Subject: Rover for our prospecting laboratory

Hello,

We teach and research prospecting on the Moon and asteroids. We need a six-legged wheeled rover with a soft arm and a sample bin, to show the whole job in our test hall: drive up, climb over rocks, hold on, take a sample and store it. We want five a year, for ourselves and partner laboratories.

On flat ground it should roll at 0.2 m/s. It must also walk over rubble, pass over rocks 80 mm high, and manage a 10 degree sand slope. On rough rock, with its weight taken up by our overhead hoist, it must anchor itself against an upward pull of 50 N. The start bay is 900 mm square, and the rover must stand inside it with the arm drawn in. One person lifts it out, so 7 kg is the limit.

The samples are closed-cell foam blocks of 72 x 62 x 62 mm, ballasted to 50 g at most. They lie on ledges and on the ground in front of the rover. The arm drops one into the bin, we take it out before the next, and the audience must see it in there. Students stand close by, so the arm has to give when somebody bumps it.

The hall is dry, at room temperature, with loose sand and dust. The rover runs on a tether from our bench: 12 V from an 80 A supply, and vacuum at 0.6 bar through a 6 mm hose. A stop button on the bench must cut power to every motor, and releasing it must not start anything.

A two-person prototype workshop will build it. They have no budget for production tooling, and their tumbler takes nothing over 200 mm. Parts and bought items should stay below 6,000 euros a rover.

Please send us a proposal.

Kind regards

# The design

**What the legs have to carry**

I budget 5.6 kg, but counting every piece brings the estimate to about 6.3 kg, so I use that for the loads. When the rover walks, three feet carry it: 6.3 x 9.81 / 3 = 20.6 N each on average. A 50 N pull on three anchored feet is 17 N each, in the other direction. The weight on three feet therefore sizes the legs.

**Wheels on three legs, anchors on the other three**

A wheel and an anchor on every leg would be the most capable layout. A wheel foot comes to about 0.25 kg and a claw foot to about 0.35 kg, so three more of each would take the rover to about 8.1 kg, over the limit. I alternate them instead. The three wheels form one tripod and the three claws another, and each can carry the rover while the other is lifted.

**Three joints a leg, and no steering**

Each leg swings about an upright axis 155 mm from the centre, lifts about a level axis 68 mm further out, and bends at a knee 86 mm beyond that. The wheels roll in the plane of their legs. These planes stand 120 degrees apart, so a swing of 60 degrees on two legs sets all three parallel. Separate steering would add three servos for something the hips already do.

The wheels are 100 mm across. At the servo's 45 rpm that gives 0.236 m/s; an 80 mm wheel would give 0.19 m/s and miss the target. On the 10 degree slope each wheel pushes with 3.6 N, or 0.18 N m at a 50 mm radius, against 1.0 N m rated. The drag of loose sand comes on top and has to be measured. The wheel servo lies inside the hub, which puts the tyre's middle 11.5 mm behind the front of the servo's case. The servo's own bearings can then carry the wheel.

**The hip lift is the tight joint**

The eighteen leg servos are rated at 1.5 N m and stall at 4.4 N m. If a claw leg's shin leans out by 9 degrees, its foot stands 94 mm outside the lift axis: 20.6 N x 94 mm = 1.9 N m, which is too much. So the rover spreads its feet only when all six are down. On three, it tucks them in:

- claws at 65 mm, 1.34 N m
- wheels at 50 mm, 1.04 N m

Both are before the leg's own weight is taken off. The end of a stride is worse, at an estimated 1.45 N m. A larger servo would help, but 40 g more on each of the eighteen would use up all the mass that is left, and they would cost more.

**Forks that do not load the servo shaft**

Every leg joint is a fork round a servo. The horn drives one side, and a 3 x 8 x 4 ball bearing on a steel spacer supports the other. The bearing slides in its seat until the pivot screw is tight and is then bonded, so errors in the fork's width do not pull on the shaft. At the hip, four aluminium plates of 3.04 mm stand round a nylon block. Two steel dowels a plate carry the torque.

**Holding on to rock**

A rigid claw touches rough rock at two or three points and slips when one of them breaks out. I use six separate toes a foot. Each hangs on a pin in an upright slot, drops to the rock by itself over 12 mm, and drags five spring fingers inward.

One servo winds six elastic cords on a spool. The cords slope upward, so a toe that has caught also draws the foot down. I estimate 2 to 6 N a toe; at 4 N, eighteen toes hold 72 N if all of them catch, and thirteen are enough for the 50 N. A nylon sole of 70 mm carries the weight at about 7 kPa, so the hooks do not have to.

The cords wind at a radius of 8 mm. Through 160 degrees that takes in 22 mm, or 25 N a cord at 1.1 N/mm. If all six toes jammed at once, the servo would need 6 x 25 N x 8 mm = 1.2 N m. That is above its 1.0 N m rating but well below the 2.9 N m stall, so the controller must not hold it there.

**A soft arm that bends by tendons**

Air chambers would be soft too, but the bench supplies only vacuum, and nine separate volumes would need nine lines and valves. I use three modules of two folded silicone cells. A coil spring in each cell is the backbone, and three small winches a module pull against it. There is no hinge, so the arm gives when it is bumped.

Winches in the body would keep weight out of the arm, but the tendons of the upper modules would then be pulled by every bend below them. The winches therefore sit under their own module, at 70 g for three servos in each upper module. Each spool has two drums, a small one for a tendon to the middle of the module and a large one for a tendon to its head. It turns less than once, so its absolute encoder always knows the tendon's length.

The suction cup's lip is 12.6 mm inside. At 0.6 bar it holds 125 mm² x 0.06 N/mm² = 7.5 N, against 0.5 N of sample. With the cup level over the bin, the sample's centre is 31 mm beyond the lip. That tips it with 15 N mm, against 7.5 N x 6.3 mm = 47 N mm.

**A bin people can see into**

The bin is 2 mm clear acrylic, 104 x 94 mm inside. That leaves at least 16 mm on every side of a sample dropped square. The walls carry no badges: a 98 mm disc would hide about two thirds of a wall, and most of the sample behind it.

**Making five a year**

Injection moulds would never pay at this volume, and the price leaves no room for them. Sheet pieces are cut by laser: aluminium 5052 for the structure, acrylic for the decks and bin. The shaped pieces are sintered nylon PA12, which allows ribs, pockets and windows at no extra tooling. Bearing seats and dowel holes are reamed afterwards, because they need a closer fit than sintering gives. The silicone cells are cast 0.6 mm thick in printed moulds. The two body plates are 312 mm across flats and do not fit the tumbler, so their edges are broken on the mill. All the motors are catalogue servos, which serves the price as well.

**Power and leads**

The 33 servos draw 78 A if all stall (18 x 3 + 6 x 2.7 + 9 x 0.9) and an estimated 27 A at their rating. A 30 A fuse sits at the supply and another on the board. The board has a fused branch for each leg and each arm module. A relay that holds itself in cuts all of them and stays off when the stop button is released. A trunk lead runs into each thigh and a thinner one to each foot, with a slack loop at each joint. Besides the 6 mm vacuum hose, three 4 mm lines run from the valve to the bench, for a vent, a blow-off and a gauge. The bench as described has no air for the blow-off, so the valve releases a sample by venting.

**Assembly and service**

1. Test and centre the servos, and fix the swing servos between the body plates. The deck posts go on the top plate first, because their screws enter from inside the body.
2. Build the legs aside. The lift and knee servos are screwed to the thigh's lid and plugged in before the box goes over them.
3. Hang the legs. Their leads are plugged into the controller, which then goes in from below on its own hatch.
4. Add the lower deck. Build the arm module by module and bolt it to the upper deck, put that on, and add the bin and the two clear guards below the arm last.

Three screws part one arm module from the next, once the cell that covers them is unsnapped. The controller comes out downward, and the legs stay on.

**Check against the brief**

- Rolling at 0.2 m/s: 0.236 m/s at the servo's stated speed; to be tested on sand.
- Rocks of 80 mm: met when it walks, for rocks that stay between the feet. The hip screws clear the ground by 119 mm and the lead loops by 99 mm. Rocks in a foot's way are not covered yet: the programmed step lifts a claw only about 5 mm, so a higher one has to be worked out. When it rolls, the lifted claws hang close to the ground and must be raised further first; to be tested.
- Walking and the 10 degree slope: to be tested. The lift servo needs an estimated 1.3 N m on the slope and 1.45 N m at the end of a stride, of 1.5 N m rated. Both together, as when it walks uphill, are still to be calculated; if they exceed the rating, the stride must be shorter.
- 50 N of anchoring: not shown. With every toe caught it is 72 N at 4 N a toe, but only 36 N at 2 N; to be tested on real rock. Below 2.8 N a toe, the hook combs must be changed or toes added.
- 900 mm bay: met, about 745 mm over the feet.
- 7 kg: about 6.3 kg by count; to be weighed.
- Samples of 50 g: to be tested. The cup holds them, but the first module's winches miss their rating: they need an estimated 0.47 N m against 0.45 N m. They must get smaller drums or stronger servos before release; until then that pose must be brief.
- Reach: ledges from about 170 mm up, by estimate. For samples on the ground the rover must crouch and pitch forward. Whether the legs' range and the lift servos allow that pose is open, and must be calculated first; then to be tested.
- A visible bin: met. The sample shows from above and through all four walls, which are clear and bare.
- An arm that gives: to be tested. A bump presses the cells together, but a folded cell has only 5 mm left between its bands, so the arm is stiffest when drawn in. The price is accuracy: the tip may sag by up to 50 mm, so poses are taught. The bin leaves only 16 mm a side, so the drop needs a pose for each sample weight, and is to be tested too.
- Supply and stop: cutting the power and staying off are provided for in the circuit, and are to be tested; a stop that is safe to stand beside is missed. No joint has a brake, so after a stop the body sinks on to its legs and the arm stretches out. Either could trap or strike somebody close by, so before release the stop must also short the motors, which should slow both without the weight of brakes. The servos have their drivers inside, so the short has to lie across their supply, behind the relay. Two things have to be worked out: a contact that opens the short before the start button charges that supply, and, by trial, whether the servos brake through their drivers and how slowly the body and the arm then move. The model does not have this short yet.
- Dust: to be tested. The servos have only their own cases as seals.
- 6,000 euros: not costed; quotes for the parts and bought items must be added up before release. Catalogue servos, laser-cut sheet and printed nylon serve it.

design.py (build123d, millimetres) builds the pieces and their assembly, and ends with product, the parts list, where each made piece names the folder of its shop programs. Its other words: bodies: what moves as one, the first standing still; joins: how the copies of a body hold; joints: a tree, each at 0 in the pose drawn; stops: copies that meet at the end of a range; couples: gears, screws, belts and cables; springs: their two ends; cables: drawn only; order: each copy with the way it comes from, and how far; show: about six seconds of the product at work; yearly: how many are made in a year; spec: the ratings, loads, sizes and flows of such a product; drives: what moves each axis; tools: tool points with their payload; balances: it walks, flies, swims or balances. Part 1 of 3:

FILE: design.py
"""Six-legged prospecting rover: three wheel legs, three anchor legs, a sample bin and a tendon-driven folding arm."""
import math
from functools import cache

from build123d import *


# Fasteners
M2, M2_FREE, M3, M3_FREE, M4, M4_FREE = 2, 2.4, 3, 3.4, 4, 4.5
PILOT, SMALL_PILOT, SMALL_FREE = 2.3, 1.7, 2.5  # for 2.9 and 2.2 thread-forming screws
WASHER = (9, 0.8)  # large M3 washer
INSERT_D, NUT_AF, NUT_H, NUT_SINK = 4, 5.5, 4, 1.5  # inserts and nut pockets
CLINCH_HOLE, CLINCH_D, CLINCH_H, CLINCH_SHANK = 4.2, 6.3, 1.5, 0.9  # M3 self-clinching nut
BARB_D, BARB_L, BARB_BORE = 3.2, 6, 2  # for 4 x 2.5 tube
POCKET = 0.2  # play a side in printed pockets
LEAD_IN, GLUE_GAP, PIN_GRIP = 0.4, 0.2, 0.03  # a steel pin is that much larger than its reamed hole in nylon

# Standard-size bus servo: z is its shaft, z = 0 the top of its case, and the boss stands 1 higher
SERVO_NOSE, SERVO_TAIL, SERVO_W, SERVO_H = 10, 30, 20, 38
TAB_OUT, TAB_W, TAB_T, TAB_DOWN = 7, 18, 2.5, 11
NOSE_HOLE, TAIL_HOLE, TAB_PITCH = 14, 34, 10  # the usual 48 x 10 hole pattern
SLEEVE_Z, SLEEVE_T = (-29, -12), 1
BOSS_D, BOSS_H, SHAFT_IN = 13, 1, 8
SPLINE_D, SPLINE_ROOT, SPLINE_TEETH, SPLINE_TOP = 5.9, 5.3, 25, 5  # 25T servo spline
SERVO_THREAD = 6.5  # M3 in the shaft, and in the back of the case on the same axis
SOCKET_W, SOCKET_H, SOCKET_DEEP, SOCKET_Z, SOCKET_PITCH = 16, 5, 5, -33.5, 8  # two keyed 3-pin bus sockets
HUB_D, HUB_Z, HORN_Z, HORN_T, HORN_REACH, HORN_TIP = 9, 1.5, 8.4, 3, 20, 7
HEX_AF, HEX_TOP, HEX_PLAY = 12, 10.5, 0.3  # 12 mm wheel hexagon
PLUG_WAY = SOCKET_W + 1
TRUNK_D, BUS_D, CORE_D = 5, 3.5, 1.6  # a leg's trunk lead, a servo's round lead, and a single core or the thickness of a flat three-core drop
DRIVE_SEAT = 16  # where the M3 x 16 screw of a wheel or spool bears

# Micro bus servo of the arm's winches, in the same axes; its two sockets are in its back
MICRO_NOSE, MICRO_TAIL, MICRO_W, MICRO_H, MICRO_SOCKET_X = 9.5, 24.5, 20, 23, -10
MICRO_SCREW, MICRO_THREAD = (-22, 7.5), 5  # M2 in its back
DISC_HORN, DISC_HORN_Z, DISC_HORN_PILOT, DISC_HORN_PITCH = 20, (0.2, 3), 5, 16  # M2 in its horn

# Every leg joint is a fork. The horn locates it; the bearing on the other side slides in its seat to where the pivot screw
# draws it, and is bonded there, so that the fork's width puts no load on the servo's shaft.
FORK = 26.2  # from the middle to a fork's outer faces
SERVO_TOP = FORK - HORN_Z
SERVO_BASE = SERVO_H - SERVO_TOP
BEARING_D, BEARING_W, BEARING_PROUD, RACE_D, SHIELD_D = 8, 4, 1, 4.8, 6.6  # 693ZZ
RACE_FACE = FORK + BEARING_PROUD - BEARING_W
SHIM_D, BEARING_SEAT = 6, BEARING_D + 0.03  # the inner ring is clamped on a steel spacer, never on nylon

# Body
BODY_Z, BODY_FLAT, BODY_CORNER, BODY_T = 148, 156, 171, 1.52
BODY_TOP = BODY_Z + SERVO_BASE + BODY_T
EDGE_BREAK = 0.3  # on both faces of the body plates, round the rim and the opening
HIP_R, FIRST_HIP = 155, 210
GRID_ROWS, GRID_PITCH = (109, 139), 28
OPENING_X, OPENING_Y, OPENING_FLAT = 70, 92, 85
HOLDER_BACK, HOLDER_FRONT, HOLDER_W, HOLDER_SCREW = 44, 24, 32, (40, 12)
WALL_SIDE, WALL_L, WALL_T, PILLAR_D, WALL_SLOT, WALL_SLOT_AT = 300, 118, 3, 9, (38, 10), (-4, -5)

# Hip and thigh
HIP_L, THIGH_L = 68, 86
PLATE_T, SWING_W, SWING_BACK, LIFT_W, LIFT_NOSE = 3.04, 32, 13, 38, 19
BLOCK_X, BLOCK_T, BLOCK_PITCH, BLOCK_WINDOW = 40, 10, 18, 24
DOWEL, DOWEL_SEAT, SWING_DOWELS, LIFT_DOWELS = (2.5, 10), 2.53, 26, 30  # two carry each plate's torque, so far apart
THIGH_HALF, THIGH_H, THIGH_END, THIGH_WALL, LID_T = 22.6, 33, 14, 2, 4.4
LID_SCREW, LID_SINK, LID_HOLLOW, RIB_W = (16, 13.3), 2, 2.4, 6
LEAD_WINDOW, LEAD_Y = (24, 16), 11
LEAD_SLOT, LEAD_SLOT_X = (16, 4.5), 80  # on top, for a lead that runs over the knee

# Knee housing and foot flange
KNEE_W, KNEE_TOP, KNEE_BOTTOM, CHEEK_T, KNEE_R = 50, 30, -68, 3, 7
FRONT_Z, LOOP, LOOP_Z = (-44, 10), (36, 12), 18
SIDE_SLOT, SIDE_SLOT_AT, LOW_WINDOW, LOW_WINDOW_Z = (23, 5), (18.5, -12.5), (36, 13), -37.5
FOOT_SQUARE, FLOOR_T, UPSTAND_H, SIDE_BOLT_Z, SIDE_BOLT_SEAT, FOOT_BLEND = 30, 3.5, 15, -58.5, (7.5, 1), 2

# Wheel
AXLE_Z, WHEEL_D, WHEEL_W, SHOULDER_R = -139, 100, 44, 7
RIM_D, RIM_WALL, BEAD_D, BEAD_T, CAP_D, CAP_PROUD = 84, 2, 74, 3, 40, 5.5
CAP_STEP = (3, 1.5)  # the width and depth of the step round the cap
TREADS, TREAD_DEEP, GROOVE_W, GROOVE = 22, 2.2, 4.5, [(-10, 1), (-3, 6), (2, 12), (6, 25)]
CARRIER_Y, CARRIER_T, CARRIER_W, CARRIER_TOP_T, CARRIER_LIP = 25, 5, 46, 7, 37
WHEEL_Y = -1.5  # the tyre's middle, off the leg's

# Claw: z = 0 is the top of its base
DISC_D, DISC_T, CLAW_TURN, DISC_BORE = 106, 3.42, -20, 30
CLAW_POST_R, CLAW_POST_L, CLAW_POST_AF, CSK_D = 45, 65, 7, 9
CLAW_Z = KNEE_BOTTOM - DISC_T - CLAW_POST_L
STAR_R, STAR_HUB, STAR_T, STAR_W, STAR_BORE = 59, 48, 12, 12, 22  # hub and far spokes
DRUM_D, COVER_T, COVER_SCREW_R, CLAW_SERVO_Z = 62, 2, 22, 1
STAY_R, STAY_Z, STAY_SCREW_R, STAY_SCREW_Z, STAY_SLOT = (34, 59), (-11, 41), (38.5, 54.5), (-6, 33), (20, 8)
# Each carriage hangs on a pin in an upright slot: it rises and falls with the rock, and swings inward to grip. Its cord keeps it
# off its outer stop, so that only the pin touches the base and nothing can cock
TOE_PIN, TOE_PIN_R, TOE_PIN_Z, TOE_RISE, TOE_SWING, TOE_OPEN = (3, 12), 63, -19, 12, 15, 8
TOE_INSET = (8, 0)  # the spokes under the posts are that much shorter than those under the stays
TONGUE_W, TONGUE_Z, TONGUE_PLAY, BACKSTOP = 5, -24, 0.3, (67, 68.6, 9)  # the backstop's two radii and its width
TOE_HALF, TOE_HEAD, TOE_W, TOE_DEEP, TOE_LEDGE, TOE_SHOULDER = 3.8, 11, 20, 10.5, 3, 1.8
# The fingers trail outward from a slanted seat and give 0.15 mm a newton; any one bears its toe's whole grip.
# Their ground points lead the drag at 45 degrees
HOOKS, HOOK_W, HOOK_PITCH, HOOK_T, HOOK_BEND_R, HOOK_ANGLE = 5, 3.2, 4, 0.61, 2.5, 105
HOOK_AT, HOOK_SLANT, HOOK_ROOT, HOOK_SHANK, HOOK_SCREW = (63, -42.5), 30, 7, 22, 4
HOOK_LEG, HOOK_POINT, HOOK_TIP, HOOK_BEVEL, HOOK_ROOT_R = 3.2, 3, 0.1, 20, 0.3
# The return spring slants, so that it both opens its carriage and holds it down on the rock
RETURN_SPRING, RETURN_SPRING_L, RETURN_SEAT, RETURN_SLANT, PEG = (9, 7.8), 32, (55.5, -42), 55, (7.4, 3)
CORD_D, CORD_EYE, EYE_R, EYE_Z, KNOT_WINDOW, CLAW_WIND = 2, 2.6, 52, -49, (54, 57.5), 160
SPOOL_D, SPOOL_BORE, SPOOL_HUB, SPOOL_RIM, SPOOL_END, CORD_Z = 14, 9, 18, 1.5, -32, -18  # it hangs on the servo alone
# The sole bears the foot's load, with 7 kPa on sand, and with the points pushed up by 5 mm
SOLE_D, SOLE_WALL, SOLE_Z, SOLE_SCREW_R, SOLE_EAR, SOLE_WINDOW = 32, 1.8, -55, 20, 3, (5, (-37, -21))
PAD_D, PAD_T, PAD_RISE, DRIVER_WAY = 70, 2, 1.5, 6

# Decks and bin
DECK_T, POST_L, UPPER_POST_L, POST_AF = 3, 50, 27, 5.5
LOWER_DECK_Z = BODY_TOP + POST_L
UPPER_DECK_Z = LOWER_DECK_Z + DECK_T + UPPER_POST_L
DECK_TOP = UPPER_DECK_Z + DECK_T
POST_ROW, POST_SPREAD, STACK_R = 97, 29, 106
LOWER_DECK = [(-180, 22), (-110, 66), (-34, 109), (32, 109), (102, 78), (158, 22)]
UPPER_DECK = [(-184, 55), (-108, 55), (-102, 61), (-60, 61), (-40, 50), (-10, 50), (7, 67)]
PANEL_T, BIN_X, BIN_L, BIN_W, BIN_H, TAB_L, TAB_PLAY = 2, -126, 108, 98, 108, 30, 0.2
GUARD_L, GUARD_H = 70, 51
VALVE_X, VALVE, VALVE_SCREWS, PORT_PITCH, FITTING_D, FITTING_H = -47, (42, 30, 20), 30, 10.5, 9, 13
COIL, COIL_AT, INLET_AT, INLET_STUD = (14, 12, 16), (8, 9), (12, 52), 7

# Arm: three like modules, each of two cells between three bands. A coil spring in each cell is the backbone. Three winches under the
# module draw it together and bend it any way, each by a short tendon to the middle band and a long one to the head band
ARM_X, ARM_FLAT, TUBE_WAY, WINCH_WAY = 79, 67, 64, 92
BAND_R, BAND_H, BAND_WALL, OCTAGON_TURN = 51, 10, 1.6, 22.5
WEB_T, BAND_BORE, LEAD_BORE, WEB_WINDOW = 2.4, 26, 14, (30, 19, 48, 38)  # a window's radius, width, bearing and sweep
CUFF_GROOVE, CUFF_RIB, CUFF_SQUEEZE, CUFF_H = 1.3, (1.1, 2), 0.1, 2.8
CUFF_BARB = (0.8, 1.2)  # how far a cuff hooks under the lip of its groove, and at what height
CELL_WALL, FOLD_GAP, WAIST_R, CREST_R, COLLAR = 0.6, 0.5, 31.5, 47, (0.8, 3, 5)  # the collar's wall, height and spokes
SPRING_D, SPRING_PILOT, PILOT_H = 32, 28.8, 2.4  # mean diameter
TENDON_R, TENDON_D, TENDON_BEARINGS = 26, 0.6, {"back": 180, "right": 300, "left": 60}  # braided polyethylene
ANCHOR_R, ANCHOR_D = 22.6, 1.2  # the hole behind which a short tendon is knotted
FERRULE, FERRULE_BORE = (3.6, 5, 0.8, 0.3), 1.6  # shank, flange, its thickness, and lead-in
END_FERRULE_BORE = 0.8  # in a head band, where a long tendon's knot bears on the flange
WINCH_OUT, WINCH_DOWN, WINCH_WALL = 16.5, 14, 2.4  # a winch's shaft, beside the arm's axis and under the band
# A winch turns less than once over its whole range, so that its encoder knows the tendons' length at any time
REEL, DRUM_Z, DRUM_W, DRUM_RIM, KNOT_WELL = 11.5, (6.8, 9.6), 2, 0.8, 4  # the long tendon's radius, and where the two grooves begin
SPOOL_SEAT, JOURNAL, JOURNAL_Z = 4.8, 5, (15.4, 18)
LUG_ANGLE, LUG_R, LUG_Z = 13, 5.6, (12.8, 15)  # a lug on the spool and a stop on the band end the pay-out
COUPLER_H, SPIGOT, SPIGOT_WALL, COUPLER_T, COUPLER_BORE = 9, 1.5, 1.2, 1.5, 89
ARM_POST_D, ARM_POST_R, ARM_POST_TURN, KNOT_WAY = 5.6, 39.5, 10, 8
BASE_H, BASE_LUG, BASE_LUG_ROOT, BASE_LUG_R, BASE_SCREW_R = 19, (15, 10), 21, 66, 59
FRAME_W, FRAME_L, FRAME_BAR, FRAME_END, FRAME_SCREW_R, FRAME_TURN = 36, 40, 5, 4, 26, 45
STEM_D, STEM_L, STEM_IN, STEM_NUT, CUP_D, CUP_L = 6, 44, 22, (10, 3), 15, 14
CUP_BORE, CUP_NECK, NIPPLE_D, NIPPLE_BEAD = 4, 5, 4.4, (5.2, 1.5)  # the cup's neck is stretched a tenth, behind a bead
SAMPLE = (72, 62, 62)

# Controller inside the body
BOARD_X, BOARD, BOARD_T, BOARD_R, BOARD_HOLES, BOARD_POST = 38, (96, 116), 1.6, 3, (86, 106), 8
HATCH, HATCH_OPENING, HATCH_SCREWS = (104, 144), (100, 120), (70, 132)  # the board comes out downward on its hatch
SADDLE, SADDLE_SEAT, SADDLE_PITCH, SADDLE_SQUEEZE = (10, 40, 7), 2.5, 4.5, 0.3  # grips the tether under the top plate
LINER_T, LINER_W, LINER_BEAD = 1.5, 20, 3  # keeps it off the plate and its edge
BOARD_Z = BODY_Z - SERVO_BASE - BODY_T + BOARD_POST
BUS_PORTS = {1: (-24, -50), 2: (0, -50), 3: (24, -50), 4: (24, 50), 5: (0, 50), 6: (-24, 50)}
ARM_PORTS, CORE_PITCH = [(-41, -20), (-41, -31), (-41, -42)], 2.5
SUPPLY_PORT, SUPPLY_PITCH, STOP_PORT, VALVE_PORT = (-40, 8), 7.2, (-41, 34), (41, 32)  # XT60

# On the tether: each body's length along its leads, width and height
SUPPLY_PLUG, SUPPLY_SOCKET_H, POWER_JOINT, SIGNAL_JOINT, FUSE_HOLDER, SHEATH_D = (8, 16, 8), 17.1, (18, 15, 9), (15, 12, 6), (30, 24, 12), 8.5
POWER_JOINT_AT, SIGNAL_JOINT_AT = (-235, 216, 15), (-241, 201, 55)  # x, z and slope
FUSE_AT = (-300, -45)  # at the supply's terminal

LOW = (Align.CENTER, Align.CENTER, Align.MIN)
CUT = Mode.SUBTRACT
UP, DOWN, FLIP = (0, 0, 1), (0, 0, -1), Rot(180, 0, 0)
TO_LEFT, TO_RIGHT, TO_FRONT = Rot(-90, 0, 0), Rot(90, 0, 0), Rot(0, 90, 0)  # turn z to +y, to -y, to +x


def sin(angle):
    return math.sin(math.radians(angle))


def cos(angle):
    return math.cos(math.radians(angle))


def tan(angle):
    return math.tan(math.radians(angle))


def polar(r, angle, across=0):
    """The point r out along that bearing, and across to its left."""
    return r * cos(angle) - across * sin(angle), r * sin(angle) + across * cos(angle)


def block(x, y, z, mode=Mode.ADD):
    """A box between two values on each axis."""
    with Locations([tuple(sum(span) / 2 for span in (x, y, z))]):
        Box(*(abs(b - a) for a, b in (x, y, z)), mode=mode)


def both(size):
    return -size / 2, size / 2


def boss(d, z0, z1, at=((0, 0),), mode=Mode.ADD):
    """Upright cylinders from z0 to z1."""
    with Locations([(x, y, min(z0, z1)) for x, y in at]):
        Cylinder(d / 2, abs(z1 - z0), align=LOW, mode=mode)


def bore(d, z0, z1, at=((0, 0),)):
    boss(d, z0, z1, at, CUT)


def cross_bore(d, y0, y1, at):
    """Holes along y, at (x, z)."""
    with Locations([(x, (y0 + y1) / 2, z) for x, z in at]):
        Cylinder(d / 2, abs(y1 - y0), rotation=(90, 0, 0), mode=CUT)


def lead_in(d, place):
    """A chamfer at the mouth of a bore; the place's z points out of it."""
    with Locations(place * Pos(0, 0, -LEAD_IN)):
        Cone(d / 2, d / 2 + LEAD_IN, LEAD_IN, align=LOW, mode=CUT)


def hexagon(af, z0, z1, mode=Mode.ADD):
    with BuildSketch(Plane.XY.offset(z0), mode=Mode.PRIVATE) as outline:
        RegularPolygon(af / 2, 6, major_radius=False)
    extrude(outline.sketch, z1 - z0, mode=mode)


def octagon(r, z0, z1, mode=Mode.ADD):
    with BuildSketch(Plane.XY.offset(z0), mode=Mode.PRIVATE) as outline:
        RegularPolygon(r, 8, rotation=OCTAGON_TURN)
    extrude(outline.sketch, z1 - z0, mode=mode)


def spline(z0, z1, mode=Mode.ADD):
    with BuildSketch(Plane.XY.offset(z0), mode=Mode.PRIVATE) as outline:
        Polygon(*[polar((SPLINE_ROOT if k % 2 else SPLINE_D) / 2, k * 180 / SPLINE_TEETH) for k in range(2 * SPLINE_TEETH)], align=None)
    extrude(outline.sketch, z1 - z0, mode=mode)


def mirrored(half):
    """An outline from its +y half, listed from left to right."""
    return [(x, -y) for x, y in half] + half[::-1]


# ---------------------------------------------------------------- bought parts

TAIL_HOLES = [(-TAIL_HOLE, y) for y in both(TAB_PITCH)]
TAB_HOLES = TAIL_HOLES + [(NOSE_HOLE, y) for y in both(TAB_PITCH)]


@cache
def make_servo_case(sleeved=False):
    with BuildPart() as case:
        block((-SERVO_TAIL, SERVO_NOSE), both(SERVO_W), (-SERVO_H, 0))
        fillet(case.edges().filter_by(Axis.Z), 1.5)
        block((-SERVO_TAIL - TAB_OUT, SERVO_NOSE + TAB_OUT), both(TAB_W), (-TAB_DOWN, TAB_T - TAB_DOWN))
        boss(BOSS_D, 0, BOSS_H)
        bore(M3_FREE, -TAB_DOWN, TAB_T - TAB_DOWN, TAB_HOLES)
        bore(SPLINE_D + 0.1, -SHAFT_IN, BOSS_H)
        bore(M3, -SERVO_H, SERVO_THREAD - SERVO_H)
        block((-SERVO_TAIL, SOCKET_DEEP - SERVO_TAIL), both(SOCKET_W), (SOCKET_Z - SOCKET_H / 2, SOCKET_Z + SOCKET_H / 2), CUT)
        if sleeved:
            add(make_servo_sleeve(), mode=CUT)
    return case.part


@cache
def make_servo_sleeve():
    """The anodised aluminium middle of a leg servo's case."""
    with BuildPart() as sleeve:
        with BuildSketch(Plane.XY.offset(SLEEVE_Z[0])):
            with Locations(((SERVO_NOSE - SERVO_TAIL) / 2, 0)):
                RectangleRounded(SERVO_NOSE + SERVO_TAIL, SERVO_W, 1.5)
                Rectangle(SERVO_NOSE + SERVO_TAIL - 2 * SLEEVE_T, SERVO_W - 2 * SLEEVE_T, mode=CUT)
        extrude(amount=SLEEVE_Z[1] - SLEEVE_Z[0])
    return sleeve.part


@cache
def make_servo_shaft():
    with BuildPart() as shaft:
        boss(SPLINE_D, -SHAFT_IN, BOSS_H)
        spline(BOSS_H, SPLINE_TOP)
        bore(M3, SPLINE_TOP - SERVO_THREAD, SPLINE_TOP)
    return shaft.part


MICRO_HOLES = [(MICRO_SCREW[0], s * MICRO_SCREW[1]) for s in (-1, 1)]
DISC_HORN_HOLES = [(x, 0) for x in both(DISC_HORN_PITCH)]


@cache
def make_micro_case():
    with BuildPart() as case:
        block((-MICRO_TAIL, MICRO_NOSE), both(MICRO_W), (-MICRO_H, 0))
        fillet(case.edges().filter_by(Axis.Z), 1)
        bore(DISC_HORN_PILOT + 0.1, -SHAFT_IN, 0)
        bore(M2, -MICRO_H, MICRO_THREAD - MICRO_H, MICRO_HOLES)
        block([MICRO_SOCKET_X + x for x in both(SOCKET_W)], both(SOCKET_H), (-MICRO_H, SOCKET_DEEP - MICRO_H), CUT)
    return case.part


@cache
def make_micro_horn():
    with BuildPart() as horn:
        boss(DISC_HORN_PILOT, -SHAFT_IN, DISC_HORN_Z[1] + 1)
        boss(DISC_HORN, *DISC_HORN_Z)
        bore(M2, *DISC_HORN_Z, DISC_HORN_HOLES)
    return horn.part


@cache
def make_horn():
    with BuildPart() as horn:
        with BuildSketch(Plane.XY.offset(HORN_Z)):
            Circle(HUB_D / 2 + 0.5)
            with Locations((HORN_REACH / 2, 0)):
                SlotCenterToCenter(HORN_REACH, HORN_TIP)
        extrude(amount=HORN_T)
        boss(HUB_D, HUB_Z, HORN_Z)
        spline(HUB_Z, SPLINE_TOP, CUT)
        bore(M3_FREE, SPLINE_TOP, HORN_Z + HORN_T, [(0, 0), (HORN_REACH, 0)])
    return horn.part


@cache
def make_hex_adapter():
    with BuildPart() as adapter:
        hexagon(HEX_AF, HUB_Z, HEX_TOP)
        spline(HUB_Z, SPLINE_TOP, CUT)
        bore(M3_FREE, SPLINE_TOP, HEX_TOP)
    return adapter.part


@cache
def make_outer_ring():
    """z = 0 is the fork's outer face."""
    inner = BEARING_PROUD - BEARING_W
    with BuildPart() as ring:
        boss(BEARING_D, inner, BEARING_PROUD)
        bore(RACE_D + 0.1, inner, BEARING_PROUD)
        bore(SHIELD_D, BEARING_PROUD - 0.3, BEARING_PROUD)
        bore(SHIELD_D, inner, inner + 0.3)
    return ring.part


@cache
def make_ring(outer, inner, z0, z1):
    """Inner rings, shims, inserts, springs and tubes."""
    with BuildPart() as ring:
        boss(outer, z0, z1)
        bore(inner, z0, z1)
    return ring.part


@cache
def make_screw(d, length, head_d, head_h, dome=0.0, point=0.3):
    with BuildPart() as screw:
        with BuildSketch(Plane.XZ):
            Polygon((0, -length), (max(d / 2 - point, 0.2), -length), (d / 2, point - length), (d / 2, 0), (head_d / 2, 0),
                    (head_d / 2, head_h * 0.4), (head_d / 2 - dome, head_h), (0, head_h), align=None)
        revolve(axis=Axis.Z)
        hexagon(d * 0.66, head_h * 0.4, head_h, CUT)
    return screw.part


def make_button_screw(length):
    return make_screw(M3, length, 5.7, 1.65, 1.2)


def make_tapping_screw(length=9.5):
    return make_screw(2.9, length, 5.5, 2.4, 0.9, 2.3)


@cache
def make_countersunk_screw(length=10):
    with BuildPart() as screw:
        boss(M4, -length, 0)
        with Locations((0, 0, (M4 - CSK_D) / 2)):
            Cone(M4 / 2, CSK_D / 2, (CSK_D - M4) / 2, align=LOW)
        hexagon(2.5, -1.8, 0, CUT)
    return screw.part


@cache
def make_post(af, length, thread, deep=None, stud=0):
    """Nuts and hexagonal spacers: tapped through, or deep from each end, or with a stud at the foot."""
    with BuildPart() as post:
        hexagon(af, 0, length)
        bore(thread, length - (deep or length), length)
        if stud:
            boss(thread, -stud, 0)
        elif deep:
            bore(thread, 0, deep)
    return post.part


@cache
def make_dowel(d, length):
    with BuildPart() as dowel:
        boss(d, 0, length)
        chamfer(dowel.edges().filter_by(GeomType.CIRCLE), d / 10)
    return dowel.part


@cache
def make_clinch_nut():
    with BuildPart() as nut:
        boss(CLINCH_D, 0, CLINCH_H)
        boss(CLINCH_HOLE, -CLINCH_SHANK, 0)
        bore(M3, -CLINCH_SHANK, CLINCH_H)
    return nut.part


@cache
def make_ferrule(way):
    """A polished eyelet for a tendon; z = 0 is its shoulder."""
    shank, flange, height, lead_in = FERRULE
    with BuildPart() as ferrule:
        boss(flange, 0, height)
        boss(shank, -WEB_T, 0)
        chamfer(ferrule.edges().sort_by(Axis.Z)[0], lead_in)
        bore(way, -WEB_T, height)
        fillet(ferrule.edges().filter_by(GeomType.CIRCLE).sort_by(SortBy.RADIUS)[:2], 0.6)
    return ferrule.part


def tyre_section(inset):
    with BuildSketch(Plane.XZ, mode=Mode.PRIVATE) as section:
        with Locations((BEAD_D / 2, 0)):
            Rectangle((WHEEL_D - BEAD_D) / 2 - inset, WHEEL_W - inset, align=(Align.MIN, Align.CENTER))
        (chamfer if inset else fillet)(section.vertices().group_by(Axis.X)[-1], SHOULDER_R - 1.5 * inset)
    return section.sketch


@cache
def make_tyre():
    """Axis z; the bead that covers the hub's edge is at +z."""
    with BuildPart() as carcass:
        revolve(tyre_section(TREAD_DEEP), Axis.Z)
    with BuildPart() as grooves:
        for side in (1, -1):
            start = side * math.pi * WHEEL_D / TREADS / 4
            with BuildSketch(Plane.YZ.offset(RIM_D / 2 - 1)):
                flanks = [[(start + along + edge, side * out) for along, out in GROOVE] for edge in both(GROOVE_W)]
                Polygon(*(flanks[0][::-1] + flanks[1])[::side], align=None)
            extrude(amount=WHEEL_D - RIM_D)
        add(carcass.part, mode=CUT)
    with BuildPart() as tyre:
        revolve(tyre_section(0), Axis.Z)
        with PolarLocations(0, TREADS):
            add(grooves.part, mode=CUT)
        bore(RIM_D, -WHEEL_W / 2, WHEEL_W / 2 - BEAD_T)
    return tyre.part


VALVE_PORTS = [((k - 1.5) * PORT_PITCH, -8) for k in range(4)]
VALVE_HOLES = [(x, 0) for x in both(VALVE_SCREWS)]


@cache
def make_valve():
    with BuildPart() as valve:
        Box(*VALVE, align=LOW)
        with Locations((*COIL_AT, VALVE[2])):
            Box(*COIL, align=LOW)
        fillet(valve.edges().filter_by(Axis.Z), 2)
        bore(5, VALVE[2] - 6, VALVE[2], VALVE_PORTS)  # M5 ports
        bore(5, VALVE[2] + COIL[2] - 6, VALVE[2] + COIL[2], [COIL_AT])
        bore(M3, 0, 8, VALVE_HOLES)
    return valve.part


@cache
def make_fitting(stud=4, tube=4, barb=0):
    with BuildPart() as fitting:
        boss(5, -stud, 0)
        if barb:
            boss(BARB_D, -stud - barb, -stud)
        boss(FITTING_D + tube - 4, 0, FITTING_H - 3)
        boss(tube + 2, FITTING_H - 3, FITTING_H - 1.5)
        boss(FITTING_D + tube - 3.5, FITTING_H - 1.5, FITTING_H)
        bore(tube, 3, FITTING_H)
        bore(BARB_BORE, -stud - barb, 3)
    return fitting.part


@cache
def make_stem():
    """z = 0 is the outer face of the tool frame."""
    shoulder = STEM_L - STEM_IN
    bead = shoulder + CUP_NECK + 0.5
    with BuildPart() as stem:
        boss(STEM_D, -STEM_IN, shoulder)
        boss(BARB_D, -STEM_IN - BARB_L, -STEM_IN)
        boss(NIPPLE_D, shoulder, bead)
        with Locations((0, 0, bead)):
            Cone(NIPPLE_BEAD[0] / 2, CUP_BORE / 2 - 0.2, NIPPLE_BEAD[1], align=LOW)
        bore(BARB_BORE, -STEM_IN - BARB_L, bead + NIPPLE_BEAD[1])
    return stem.part


@cache
def make_cup():
    with BuildPart() as cup:
        with BuildSketch(Plane.XZ):
            Polygon((CUP_BORE / 2, 0), (4.5, 0), (4.5, CUP_NECK), (6.5, 7.5), (4.5, 10), (CUP_D / 2, CUP_L), (CUP_D / 2 - 1.2, CUP_L), (3.3, 10), (5.2, 7.5),
                    (CUP_BORE / 2, CUP_NECK), align=None)
        revolve(axis=Axis.Z)
    return cup.part


@cache
def make_sample():
    with BuildPart() as sample:
        Box(*SAMPLE, align=LOW)
        fillet(sample.edges(), 6)
    return sample.part


@cache
def make_lead_body(size, poles):
    """A plug, connector or fuse holder, with a way along x for each of its leads."""
    with BuildPart() as body:
        Box(*size)
        fillet(body.edges().filter_by(Axis.X), 1.5)
        with Locations([(0, (k - (poles - 1) / 2) * SUPPLY_PITCH) for k in range(poles)]):
            Cylinder(BUS_D / 2, size[0], rotation=(0, 90, 0), mode=CUT)
    return body.part


# ---------------------------------------------------------------- body

HIP_BEARINGS = [FIRST_HIP + 60 * k for k in range(6)]
GRID_HOLES = [polar(row, 60 * k, s * GRID_PITCH) for k in range(6) for row in GRID_ROWS for s in (-1, 0, 1)]
HOLDER_HOLES = [polar(HIP_R - HOLDER_SCREW[0], a, s * HOLDER_SCREW[1]) for a in HIP_BEARINGS for s in (-1, 1)]
STACK_POSTS = [polar(STACK_R, a) for a in (30, 150, 210, 330)]
DECK_POSTS = [polar(POST_ROW, a, s) for a in (60, 120, 240, 300) for s in (-POST_SPREAD, POST_SPREAD)]
BOARD_CORNERS = [(x, y) for x in both(BOARD_HOLES[0]) for y in both(BOARD_HOLES[1])]
BOARD_POSTS = [(BOARD_X + x, y) for x, y in BOARD_CORNERS]
HATCH_HOLES = [(BOARD_X + x, y) for x in both(HATCH_SCREWS[0]) for y in both(HATCH_SCREWS[1])]
SADDLE_AT, SADDLE_HOLES = (-GRID_ROWS[1], GRID_PITCH / 2), [(0, y) for y in both(GRID_PITCH)]


def holes(d, at):
    with Locations(at):
        Circle(d / 2, mode=CUT)


def body_outline(hip_hole):
    with BuildSketch(mode=Mode.PRIVATE) as outline:
        RegularPolygon(BODY_FLAT, 6, major_radius=False, rotation=30)
        RegularPolygon(BODY_CORNER, 6, major_radius=False, mode=Mode.INTERSECT)
        fillet(outline.vertices(), 10)
        holes(M3_FREE, GRID_HOLES + HOLDER_HOLES)
        holes(hip_hole, [polar(HIP_R, a) for a in HIP_BEARINGS])
    return outline.sketch


@cache
def make_bottom_plate():
    with BuildPart() as plate:
        extrude(body_outline(M3_FREE), BODY_T)
        with BuildSketch():
            with Locations((BOARD_X, 0)):
                RectangleRounded(*HATCH_OPENING, BOARD_R)
        extrude(amount=BODY_T, mode=CUT)
        bore(CLINCH_HOLE, 0, BODY_T, HATCH_HOLES)
    return plate.part


@cache
def make_hatch():
    with BuildPart() as hatch:
        with BuildSketch():
            with Locations((BOARD_X, 0)):
                RectangleRounded(*HATCH, 8)
            holes(M3_FREE, HATCH_HOLES + BOARD_POSTS)
        extrude(amount=BODY_T)
    return hatch.part


@cache
def make_saddle():
    """z = 0 lies against the liner; the three grooves are shallower than the leads."""
    with BuildPart() as saddle:
        block(both(SADDLE[0]), both(SADDLE[1]), (-SADDLE[2], 0))
        fillet(saddle.edges().filter_by(Axis.Z), 2)
        for y in (-SADDLE_PITCH, 0, SADDLE_PITCH):
            block(both(SADDLE[0]), (y - BUS_D / 2, y + BUS_D / 2), (SADDLE_SQUEEZE - BUS_D, 0), CUT)
        bore(M3_FREE, -SADDLE[2], 0, SADDLE_HOLES)
        with BuildSketch(Plane.XY.offset(-SADDLE_SEAT)):
            with Locations(SADDLE_HOLES):
                RegularPolygon((NUT_AF + POCKET) / 2, 6, major_radius=False)
        extrude(amount=-SADDLE[2], mode=CUT)
    return saddle.part


@cache
def make_liner():
    """z = 0 lies against the top plate. A tongue runs out under the plate's edge, and ends in a round bead that covers it."""
    bead = -BODY_FLAT - SADDLE_AT[0] - POCKET - LINER_BEAD / 2
    with BuildPart() as liner:
        block(both(SADDLE[0]), both(SADDLE[1]), (-LINER_T, 0))
        fillet(liner.edges().filter_by(Axis.Z), 2)
        block((bead, 2 * SADDLE[0]), both(LINER_W), (-LINER_T, 0))
        with Locations((bead, 0, LINER_BEAD / 2 - LINER_T)):
            Cylinder(LINER_BEAD / 2, LINER_W, rotation=(90, 0, 0))
        bore(M3_FREE, -LINER_T, 0, SADDLE_HOLES)
    return liner.part


@cache
def make_top_plate():
    with BuildPart() as plate:
        extrude(body_outline(HUB_D + 2), BODY_T)
        with BuildSketch() as opening:
            RegularPolygon(OPENING_FLAT, 6, major_radius=False, rotation=30)
            Rectangle(2 * OPENING_X, 2 * OPENING_Y, mode=Mode.INTERSECT)
            fillet(opening.vertices(), 5)
            with PolarLocations(BODY_CORNER, 6, FIRST_HIP):  # each swing servo slides out with its holder
                Rectangle(2 * (BODY_CORNER - HIP_R), HUB_D + 2)
        extrude(amount=BODY_T, mode=CUT)
        bore(M3_FREE, 0, BODY_T, DECK_POSTS + STACK_POSTS)
    return plate.part


HOLDER_PILOTS = [(-HOLDER_SCREW[0], s * HOLDER_SCREW[1]) for s in (-1, 1)]


@cache
def make_servo_holder():
    """Holds a swing servo by its tail and spaces the body plates; origin on the swing axis."""
    ledge = SERVO_TOP - TAB_DOWN
    with BuildPart() as holder:
        block((-HOLDER_BACK, -HOLDER_FRONT), both(HOLDER_W), both(2 * SERVO_BASE))
        fillet(holder.edges().filter_by(Axis.Z), 2)
        block((-SERVO_TAIL - POCKET, 0), both(SERVO_W + 2 * POCKET), both(2 * SERVO_BASE), CUT)
        block((-SERVO_TAIL - TAB_OUT - 2 * POCKET, 0), both(TAB_W + 2 * POCKET), (ledge, SERVO_BASE), CUT)
        block((-HOLDER_BACK, 0), both(PLUG_WAY), (-SERVO_BASE, -6), CUT)
        bore(PILOT, -6, ledge, TAIL_HOLES)
        bore(PILOT, -SERVO_BASE, SERVO_BASE, HOLDER_PILOTS)
    return holder.part


WALL_PILOTS = [(GRID_ROWS[1], s * GRID_PITCH) for s in (-1, 1)]


@cache
def make_side_wall():
    with BuildPart() as wall:
        block((BODY_FLAT - WALL_T, BODY_FLAT), both(WALL_L), both(2 * SERVO_BASE))
        for x, y in WALL_PILOTS:
            block((x, BODY_FLAT - WALL_T), (y - WALL_T / 2, y + WALL_T / 2), both(2 * SERVO_BASE))
        boss(PILLAR_D, -SERVO_BASE, SERVO_BASE, WALL_PILOTS)
        bore(PILOT, -SERVO_BASE, SERVO_BASE, WALL_PILOTS)
        with BuildSketch(Plane.YZ.offset(BODY_FLAT)):
            with Locations(WALL_SLOT_AT):
                Rectangle(*WALL_SLOT)
        extrude(amount=-WALL_T, mode=CUT)
    return wall.part


def drive_socket(top):
    """The hexagon and screw seat of a piece that a servo turns, in the servo's own heights."""
    hexagon(HEX_AF + HEX_PLAY, HUB_Z, HEX_TOP, CUT)
    bore(M3_FREE, HEX_TOP, DRIVE_SEAT)
    if top > DRIVE_SEAT:
        bore(7, DRIVE_SEAT, top)


@cache
def make_board():
    with BuildPart() as board:
        with BuildSketch():
            RectangleRounded(*BOARD, BOARD_R)
            holes(3.2, BOARD_CORNERS)
        extrude(amount=BOARD_T)
    return board.part


# ---------------------------------------------------------------- leg

SWING_DOWEL_HOLES = [(BLOCK_X, y) for y in both(SWING_DOWELS)]
LIFT_DOWEL_HOLES = [(BLOCK_X - HIP_L, y) for y in both(LIFT_DOWELS)]
BLOCK_REACH, DOWEL_DEEP = FORK - PLATE_T, DOWEL[1] - PLATE_T + 0.5


def fork_holes(driven, horn_way, dowels):
    """The dowels' seats; the hub's hole and the horn screw's thread, or the bearing's seat."""
    bore(DOWEL_SEAT, 0, PLATE_T, dowels)
    bore(HUB_D + POCKET if driven else BEARING_SEAT, 0, PLATE_T)
    if driven:
        bore(M3, 0, PLATE_T, [(horn_way * HORN_REACH, 0)])
    else:
        lead_in(BEARING_SEAT, Pos(0, 0, PLATE_T))


@cache
def make_swing_plate(driven):
    with BuildPart() as plate:
        with BuildSketch() as outline:
            Polygon(*mirrored([(-SWING_BACK, SWING_W / 4), (-SWING_BACK / 3, SWING_W / 2), (BLOCK_X + BLOCK_T / 2, SWING_W / 2)]), align=None)
            fillet(outline.vertices(), 2)
            holes(M3_FREE, [(BLOCK_X, y) for y in both(BLOCK_PITCH)])
        extrude(amount=PLATE_T)
        fork_holes(driven, 1, SWING_DOWEL_HOLES)
    return plate.part


@cache
def make_lift_plate(driven):
    with BuildPart() as plate:
        with BuildSketch() as outline:
            Polygon(*mirrored([(BLOCK_X - BLOCK_T / 2 - HIP_L, LIFT_W / 2), (LIFT_NOSE / 2, LIFT_W / 2), (LIFT_NOSE, LIFT_W / 4)]), align=None)
            fillet(outline.vertices().filter_by(lambda v: v.X > 0), 9)
            fillet(outline.vertices().group_by(Axis.X)[0], 2)
            holes(M3_FREE, [(BLOCK_X - HIP_L, y) for y in both(BLOCK_PITCH)])
        extrude(amount=PLATE_T)
        fork_holes(driven, -1, LIFT_DOWEL_HOLES)
    return plate.part


@cache
def make_hip_block():
    """A cross that carries the four hip plates; its corners are cut away to pass between the body plates."""
    with BuildPart() as hip:
        with BuildSketch(Plane.YZ):
            Rectangle(SWING_W, 2 * BLOCK_REACH)
            Rectangle(2 * BLOCK_REACH, LIFT_W)
            RectangleRounded(BLOCK_WINDOW, BLOCK_WINDOW, 5, mode=CUT)
        extrude(amount=BLOCK_T / 2, both=True)
        for side in (1, -1):
            face, deep = side * BLOCK_REACH, side * (BLOCK_REACH - DOWEL_DEEP)
            bore(PILOT, face, 0, [(0, y) for y in both(BLOCK_PITCH)])
            cross_bore(PILOT, face, 0, [(0, z) for z in both(BLOCK_PITCH)])
            bore(DOWEL[0] - PIN_GRIP, face, deep, [(0, y) for y in both(SWING_DOWELS)])
            cross_bore(DOWEL[0] - PIN_GRIP, face, deep, [(0, z) for z in both(LIFT_DOWELS)])
    return hip.part


LID_FACE = LID_T - THIGH_HALF
LID_HOLES = [(THIGH_L / 2 + s * LID_SCREW[0], t * LID_SCREW[1]) for s in (-1, 1) for t in (-1, 1)]
THIGH_AXES = [(0, 0), (THIGH_L, 0)]


def thigh_outline(y):
    with BuildSketch(Plane.XZ.offset(-y), mode=Mode.PRIVATE) as outline:
        with Locations((THIGH_L / 2, 0)):
            RectangleRounded(THIGH_L + 2 * THIGH_END, THIGH_H, 3)
    return outline.sketch


@cache
def make_thigh():
    """A box for the lift and knee servos, tail to tail, open toward the horns at -y."""
    room, snug = THIGH_H - 2 * THIGH_WALL, SERVO_W / 2 + POCKET
    with BuildPart() as thigh:
        extrude(thigh_outline(THIGH_HALF), THIGH_HALF - LID_FACE)
        block((-SERVO_NOSE - POCKET, THIGH_L + SERVO_NOSE + POCKET), (LID_FACE, SERVO_BASE), both(room), CUT)
        block((-THIGH_END, THIGH_L + THIGH_END), (LID_FACE, SERVO_BASE - 2.5), both(TAB_W + 3 * POCKET), CUT)
        for x in (-RIB_W, THIGH_L + RIB_W, *(THIGH_L / 2 + s * LID_SCREW[0] for s in (-1, 1))):
            for side in (1, -1):
                block((x - RIB_W / 2, x + RIB_W / 2), (LID_FACE, SERVO_BASE), (side * snug, side * room / 2))
        cross_bore(SMALL_PILOT, LID_FACE, LID_FACE + 9, LID_HOLES)
        cross_bore(SHIM_D + 2 * POCKET, SERVO_BASE, THIGH_HALF, THIGH_AXES)
        cross_bore(2, SERVO_BASE, THIGH_HALF, [(x, z * 0.6) for x, z in LID_HOLES] + [(THIGH_L / 2, LID_SCREW[1])])
        with BuildSketch(Plane.XY.offset(-THIGH_H / 2)):
            with Locations((THIGH_L / 2, LEAD_Y)):
                RectangleRounded(*LEAD_WINDOW, 3)
        extrude(amount=THIGH_WALL, mode=CUT)
        with BuildSketch(Plane.XY.offset(THIGH_H / 2)):
            with Locations((LEAD_SLOT_X, LEAD_Y)):
                SlotOverall(*LEAD_SLOT)
        extrude(amount=-THIGH_WALL, mode=CUT)
        block((THIGH_L / 2, LEAD_SLOT_X), [LEAD_Y + y for y in both(LEAD_SLOT[1])], (snug, room / 2), CUT)
    return thigh.part


@cache
def make_thigh_lid():
    """Two pillars carry the servos by their tails, so that these are plugged in before the box goes over them."""
    tabs, floor = TAB_DOWN - TAB_T - SERVO_TOP, LID_FACE - LID_HOLLOW
    with BuildPart() as lid:
        extrude(thigh_outline(LID_FACE), LID_T)
        block((SERVO_NOSE, THIGH_L - SERVO_NOSE), (floor, LID_FACE), both(SERVO_W), CUT)
        for x in (TAIL_HOLE, THIGH_L - TAIL_HOLE):
            block([x + edge for edge in both(2 * (TAIL_HOLE - SERVO_TAIL - POCKET))], (floor, tabs), both(TAB_W))
            cross_bore(PILOT, tabs, LID_FACE, [(x, z) for z in both(TAB_PITCH)])
        cross_bore(HUB_D + 1, -THIGH_HALF, LID_FACE, THIGH_AXES)
        cross_bore(BOSS_D + 2 * POCKET, LID_FACE - BOSS_H, LID_FACE, THIGH_AXES)
        cross_bore(SMALL_FREE, -THIGH_HALF, LID_FACE, LID_HOLES)
        cross_bore(4.6, -THIGH_HALF, LID_SINK - THIGH_HALF, LID_HOLES)
    return lid.part


SIDE_BOLTS = [(x, SIDE_BOLT_Z) for x in both(FOOT_SQUARE)]
FOOT_HOLES = [(x, y) for x in both(FOOT_SQUARE) for y in both(FOOT_SQUARE)]

@cache
def make_knee_housing():
    """Two looped cheeks and a front wall; origin on the knee axis."""
    with BuildPart() as housing:
        with BuildSketch(Plane.XZ) as cheek:
            with Locations((0, KNEE_BOTTOM)):
                Rectangle(KNEE_W, KNEE_TOP - KNEE_BOTTOM, align=(Align.CENTER, Align.MIN))
            fillet(cheek.vertices().group_by(Axis.Y)[-1], KNEE_R)
            fillet(cheek.vertices().group_by(Axis.Y)[0], 2)
            with Locations((0, LOOP_Z)):
                RectangleRounded(*LOOP, 3, mode=CUT)
            with Locations((0, LOW_WINDOW_Z)):
                RectangleRounded(*LOW_WINDOW, 3, mode=CUT)
            with Locations([(s * SIDE_SLOT_AT[0], SIDE_SLOT_AT[1]) for s in (-1, 1)]):
                SlotOverall(*SIDE_SLOT, rotation=90, mode=CUT)
            holes(M3_FREE, SIDE_BOLTS)
            holes(2, [(0, SIDE_BOLT_Z)])
        extrude(amount=FORK, both=True)
        with BuildSketch(Plane.YZ) as front:
            with Locations((0, KNEE_BOTTOM)):
                Rectangle(2 * FORK, KNEE_TOP - KNEE_BOTTOM, align=(Align.CENTER, Align.MIN))
            fillet(front.vertices().group_by(Axis.Y)[0], FOOT_BLEND + 0.5)
        extrude(amount=KNEE_W, both=True, mode=Mode.INTERSECT)
        block(both(KNEE_W), both(2 * (FORK - CHEEK_T)), (KNEE_BOTTOM, KNEE_TOP), CUT)
        block((KNEE_W / 2 - CHEEK_T, KNEE_W / 2), both(2 * FORK), FRONT_Z)
        fillet(housing.edges().filter_by(Axis.Z).filter_by(lambda e: e.center().X > KNEE_W / 2 - 0.1 and abs(e.center().Y) > FORK - 0.1), 1.2)
        for side in (1, -1):
            cross_bore(SIDE_BOLT_SEAT[0], side * FORK, side * (FORK - SIDE_BOLT_SEAT[1]), SIDE_BOLTS)
        cross_bore(HUB_D + POCKET, -FORK, 0, [(0, 0)])
        cross_bore(INSERT_D, -FORK, 0, [(0, -HORN_REACH)])
        cross_bore(BEARING_SEAT, 0, FORK, [(0, 0)])
        lead_in(BEARING_SEAT, Pos(0, FORK, 0) * Rot(-90, 0, 0))
    return housing.part


@cache
def make_foot_bracket():
    inside = FORK - CHEEK_T
    with BuildPart() as bracket:
        block(both(KNEE_W), both(2 * inside), (KNEE_BOTTOM, KNEE_BOTTOM + UPSTAND_H))
        chamfer(bracket.edges().filter_by(Axis.X).group_by(Axis.Z)[-1], 0.8)
        block(both(KNEE_W), both(2 * (inside - CHEEK_T)), (KNEE_BOTTOM + FLOOR_T, 0), CUT)
        fillet(bracket.edges().filter_by(Axis.X).group_by(Axis.Z)[1], FOOT_BLEND)
        cross_bore(M3_FREE, -FORK, FORK, SIDE_BOLTS)
        with BuildSketch(Plane.XZ):
            with Locations(SIDE_BOLTS):
                RegularPolygon((NUT_AF + POCKET) / 2, 6, major_radius=False)
        extrude(amount=inside - CHEEK_T + NUT_SINK, both=True, mode=CUT)
        bore(M3_FREE, KNEE_BOTTOM, KNEE_BOTTOM + FLOOR_T, FOOT_HOLES)
    return bracket.part


# ---------------------------------------------------------------- wheel foot

WHEEL_SERVO_Y = CARRIER_Y - SERVO_H


@cache
def make_wheel_carrier():
    """An angle under the knee housing, with a cup that holds the servo inside the hub."""
    under, outside, ledge = KNEE_BOTTOM - CARRIER_TOP_T, CARRIER_Y + CARRIER_T, WHEEL_SERVO_Y + TAB_DOWN
    middle = AXLE_Z + (SERVO_TAIL - SERVO_NOSE) / 2
    with BuildPart() as carrier:
        block(both(CARRIER_W), (-FORK + CHEEK_T, outside), (under, KNEE_BOTTOM))
        block(both(KNEE_W), (-FORK + CHEEK_T, CARRIER_LIP), (KNEE_BOTTOM - 2.5, KNEE_BOTTOM))
        block(both(FOOT_SQUARE - 10), (-FORK, FOOT_SQUARE / 2), (under, KNEE_BOTTOM - 2.5), CUT)
        with BuildSketch(Plane.XZ.offset(-outside)):
            with Locations((0, AXLE_Z)):
                Circle(CARRIER_W / 2)
                Rectangle(CARRIER_W, under - AXLE_Z, align=(Align.CENTER, Align.MIN))
        extrude(amount=CARRIER_T)
        for x in both(CARRIER_W - CARRIER_T):
            with BuildSketch(Plane.YZ.offset(x)):
                Polygon((CARRIER_Y, under), (CARRIER_Y - 24, under), (CARRIER_Y, under - 14), align=None)
            extrude(amount=CARRIER_T / 2, both=True)
        with BuildSketch(Plane.XZ.offset(-CARRIER_Y)):
            with Locations((0, middle)):
                RectangleRounded(SERVO_W + 5, SERVO_TAIL + SERVO_NOSE + 2 * TAB_OUT + 1, 5)
                Rectangle(SERVO_W + 2 * POCKET, SERVO_TAIL + SERVO_NOSE + 2 * POCKET, mode=CUT)
        extrude(amount=CARRIER_Y - ledge)
        cross_bore(PILOT, ledge, ledge + 9, [(y, AXLE_Z - x) for x, y in TAB_HOLES])
        block(both(PLUG_WAY), (CARRIER_Y - 9, outside), (AXLE_Z + SERVO_TAIL, AXLE_Z + SERVO_TAIL + 14), CUT)
        bore(PILOT, under, KNEE_BOTTOM, FOOT_HOLES)
    return carrier.part


@cache
def make_wheel_hub():
    """In the servo's heights: a drum that runs round the servo, with a dished face and a raised, stepped cap."""
    side = WHEEL_W / 2 + WHEEL_SERVO_Y - WHEEL_Y
    back, bead, top, rim = side - WHEEL_W, side - BEAD_T, side + CAP_PROUD, RIM_D / 2
    crown, step = CAP_D / 2 - CAP_STEP[0], top - CAP_STEP[1]
    with BuildPart() as hub:
        with BuildSketch(Plane.XZ) as section:
            Polygon((0, 3), (SPOOL_HUB / 2, 3), (SPOOL_HUB / 2, top - 3), (CAP_D / 2 - 3, top - 3), (CAP_D / 2 - 3, bead - 2.5), (rim - RIM_WALL, bead - 2.5),
                    (rim - RIM_WALL, back), (rim, back), (rim, bead - 1), (rim - 1, bead), (BEAD_D / 2 - POCKET, bead), (BEAD_D / 2 - POCKET, side), (BEAD_D / 2 - 3, side),
                    (BEAD_D / 2 - 5, bead + 1), (CAP_D / 2, bead + 1), (CAP_D / 2, step), (crown, step), (crown, top), (0, top), align=None)
            fillet([section.vertices().filter_by(lambda v: abs(v.Y - z) < 0.01).sort_by(Axis.X)[-1] for z in (step, top)], 1.2)
        revolve(axis=Axis.Z)
        drive_socket(top)
    return hub.part


# ---------------------------------------------------------------- claw foot

CLAW_POSTS = [polar(CLAW_POST_R, 120 * k) for k in range(3)]
STAY_BEARINGS = [60 + 120 * k for k in range(3)]
DISC_HOLES = [polar(CLAW_POST_R, CLAW_TURN + 120 * k) for k in range(3)]
SOLE_SCREWS = [polar(SOLE_SCREW_R, 30 + 120 * k) for k in range(3)]
COVER_BEARINGS, COVER_Z = [45 + 90 * k for k in range(4)], CLAW_SERVO_Z + SERVO_H
COVER_SCREWS = [polar(COVER_SCREW_R, a) for a in COVER_BEARINGS]
SPOKES = [Rot(0, 0, 60 * k) * Pos(-TOE_INSET[k % 2], 0, 0) for k in range(6)]
SPRING_FOOT = Pos(RETURN_SEAT[0], 0, RETURN_SEAT[1]) * Rot(0, RETURN_SLANT - 90, 0)  # on the carriage; z runs along the spring
SPRING_HEAD = SPRING_FOOT * Pos(0, 0, RETURN_SPRING_L) * FLIP
CORD_R = (SPOOL_D + CORD_D) / 2
CORD_BEARING = -math.degrees(math.acos(CORD_R / EYE_R))  # where a cord leaves the spool, from its spoke
HOOK_SEAT = Pos(HOOK_AT[0], 0, HOOK_AT[1]) * Rot(0, HOOK_SLANT, 0)  # on the carriage; x runs down the fingers
HOOK_BENT = Pos(HOOK_SHANK, 0, -HOOK_BEND_R) * Rot(0, HOOK_ANGLE, 0) * Pos(0, 0, HOOK_BEND_R)  # on the comb; x runs down the points


@cache
def make_claw_disc():
    with BuildPart() as disc:
        boss(DISC_D, 0, DISC_T)
        bore(DISC_BORE, 0, DISC_T)
        bore(M3, 0, DISC_T, FOOT_HOLES)
        with Locations([(x, y, DISC_T) for x, y in DISC_HOLES]):
            CounterSinkHole(M4_FREE / 2, CSK_D / 2, counter_sink_angle=90)
    return disc.part


def stay_pilots(z):
    for bearing in STAY_BEARINGS:
        with Locations(Rot(0, 0, bearing)):
            cross_bore(PILOT, *both(STAR_W), [(r, z) for r in STAY_SCREW_R])


def seat_edges(seat):
    """The two ends of a return spring's seat, as (radius, height), the lower first."""
    ends = [(seat * Pos(x, 0, 0)).position for x in both(RETURN_SPRING[0] + 1)]
    return sorted((p.X, p.Z) for p in ends)


def spring_peg(seat):
    with Locations(seat):
        Cone(PEG[0] / 2, PEG[0] / 2 - LEAD_IN, PEG[1], align=LOW)


@cache
def make_claw_base():
    """Six spokes, each with a spring seat and a slotted tongue. A carriage opens against the spoke's end and shuts against the backstop."""
    low, high = seat_edges(SPRING_HEAD)
    with BuildPart() as spoke:
        block((STAR_BORE / 2 + TOE_INSET[0], STAR_R), both(STAR_W), (-STAR_T, 0))
        block((STAR_R, BACKSTOP[1]), both(TONGUE_W), (TONGUE_Z, 0))
        block(BACKSTOP[:2], both(BACKSTOP[2]), (TONGUE_Z, 0))
        with BuildSketch(Plane.XZ):
            with Locations((TOE_PIN_R, TOE_PIN_Z + TOE_RISE / 2)):
                SlotCenterToCenter(TOE_RISE, TOE_PIN[0] + TONGUE_PLAY, 90)
        extrude(amount=TONGUE_W, both=True, mode=CUT)
        with BuildSketch(Plane.XZ):
            Polygon((STAR_HUB / 2 + 1, -STAR_T), (STAR_HUB / 2 + 3, low[1]), low, high, (high[0], -STAR_T), align=None)
        extrude(amount=RETURN_SPRING[0] / 2, both=True)
        spring_peg(SPRING_HEAD)
    with BuildPart() as base:
        boss(STAR_HUB, -STAR_T, 0)
        with Locations(SPOKES):
            add(spoke.part)
        bore(STAR_BORE, -STAR_T, 0)
        bore(M4_FREE, -STAR_T, 0, CLAW_POSTS)
        bore(7.8, -STAR_T, -4, CLAW_POSTS)
        bore(SMALL_PILOT, -STAR_T, -3, SOLE_SCREWS)
        bore(SOLE_D + 2 * POCKET, -STAR_T, 1 - STAR_T)
        stay_pilots(STAY_SCREW_Z[0])
    return base.part


@cache
def make_claw_sole():
    """A pad on a hollow stalk. The stalk stands clear round the spool and is open below, so that sand falls out; each cord leaves by a window."""
    inner, outer, top = SOLE_D / 2 - SOLE_WALL, SOLE_D / 2, 1 - STAR_T - POCKET
    rim = SOLE_Z + PAD_RISE
    with BuildPart() as sole:
        with BuildSketch(Plane.XZ) as section:
            Polygon((inner, top), (inner, SOLE_Z), (outer, SOLE_Z), (PAD_D / 2, rim), (PAD_D / 2, rim + PAD_T), (outer, rim + PAD_T), (outer, top), align=None)
            fillet(section.vertices().group_by(Axis.X)[-1], 0.8)
        revolve(axis=Axis.Z)
        bore(DRIVER_WAY, SOLE_Z, rim + PAD_T, SOLE_SCREWS)
        with BuildSketch(Plane.XY.offset(-STAR_T)):
            with PolarLocations(SOLE_SCREW_R / 2, 3, 30):
                SlotCenterToCenter(SOLE_SCREW_R, 7)
            holes(SMALL_FREE, SOLE_SCREWS)
            Circle(inner, mode=CUT)
        extrude(amount=-SOLE_EAR)
        for k in range(6):
            with Locations(Rot(0, 0, 60 * k + CORD_BEARING + 90) * Pos(0, -CORD_R, 0)):
                block((0, outer), both(SOLE_WINDOW[0]), SOLE_WINDOW[1], CUT)
    return sole.part


@cache
def make_claw_cradle():
    """A drum that the claw servo hangs in, shaft down, with three arms for the stays."""
    ledge, z = CLAW_SERVO_Z + TAB_DOWN, STAY_SCREW_Z[1]
    with BuildPart() as cradle:
        boss(DRUM_D, ledge, COVER_Z)
        for bearing in STAY_BEARINGS:
            with Locations(Rot(0, 0, bearing)):
                block((0, STAR_R), both(STAR_W), (z - 6, COVER_Z))
        bore(DRUM_D - 4, ledge, COVER_Z)
        block((-SERVO_NOSE - TAB_OUT - 1, SERVO_TAIL + TAB_OUT + 1), both(SERVO_W + 5), (ledge, COVER_Z))
        for bearing in COVER_BEARINGS:
            with Locations(Rot(0, 0, bearing)):
                block((0, DRUM_D / 2 - 1), both(2), (ledge, COVER_Z))
        boss(6, COVER_Z - 10, COVER_Z, COVER_SCREWS)
        bore(SMALL_PILOT, COVER_Z - 9, COVER_Z, COVER_SCREWS)
        block((-SERVO_NOSE - POCKET, SERVO_TAIL + POCKET), both(SERVO_W + 2 * POCKET), (ledge, COVER_Z), CUT)
        block((-SERVO_NOSE - TAB_OUT - 1, -SERVO_NOSE - 2), both(SERVO_W), (ledge + 10, COVER_Z), CUT)
        block((SERVO_TAIL, STAR_R), both(PLUG_WAY), (COVER_Z - 9, COVER_Z), CUT)
        bore(PILOT, ledge, ledge + 9, [(-x, y) for x, y in TAB_HOLES])
        stay_pilots(z)
    return cradle.part


@cache
def make_cradle_cover():
    with BuildPart() as cover:
        boss(DRUM_D, 0, COVER_T)
        fillet(cover.edges().group_by(Axis.Z)[-1], 1.5)
        bore(SMALL_FREE, 0, COVER_T, COVER_SCREWS)
    return cover.part


@cache
def make_claw_stay():
    with BuildPart() as stay:
        with BuildSketch():
            with Locations((sum(STAY_R) / 2, sum(STAY_Z) / 2)):
                RectangleRounded(STAY_R[1] - STAY_R[0], STAY_Z[1] - STAY_Z[0], 4)
                RectangleRounded(*STAY_SLOT[::-1], 1.5, mode=CUT)
            holes(M3_FREE, [(r, z) for r in STAY_SCREW_R for z in STAY_SCREW_Z])
        extrude(amount=BODY_T)
    return stay.part
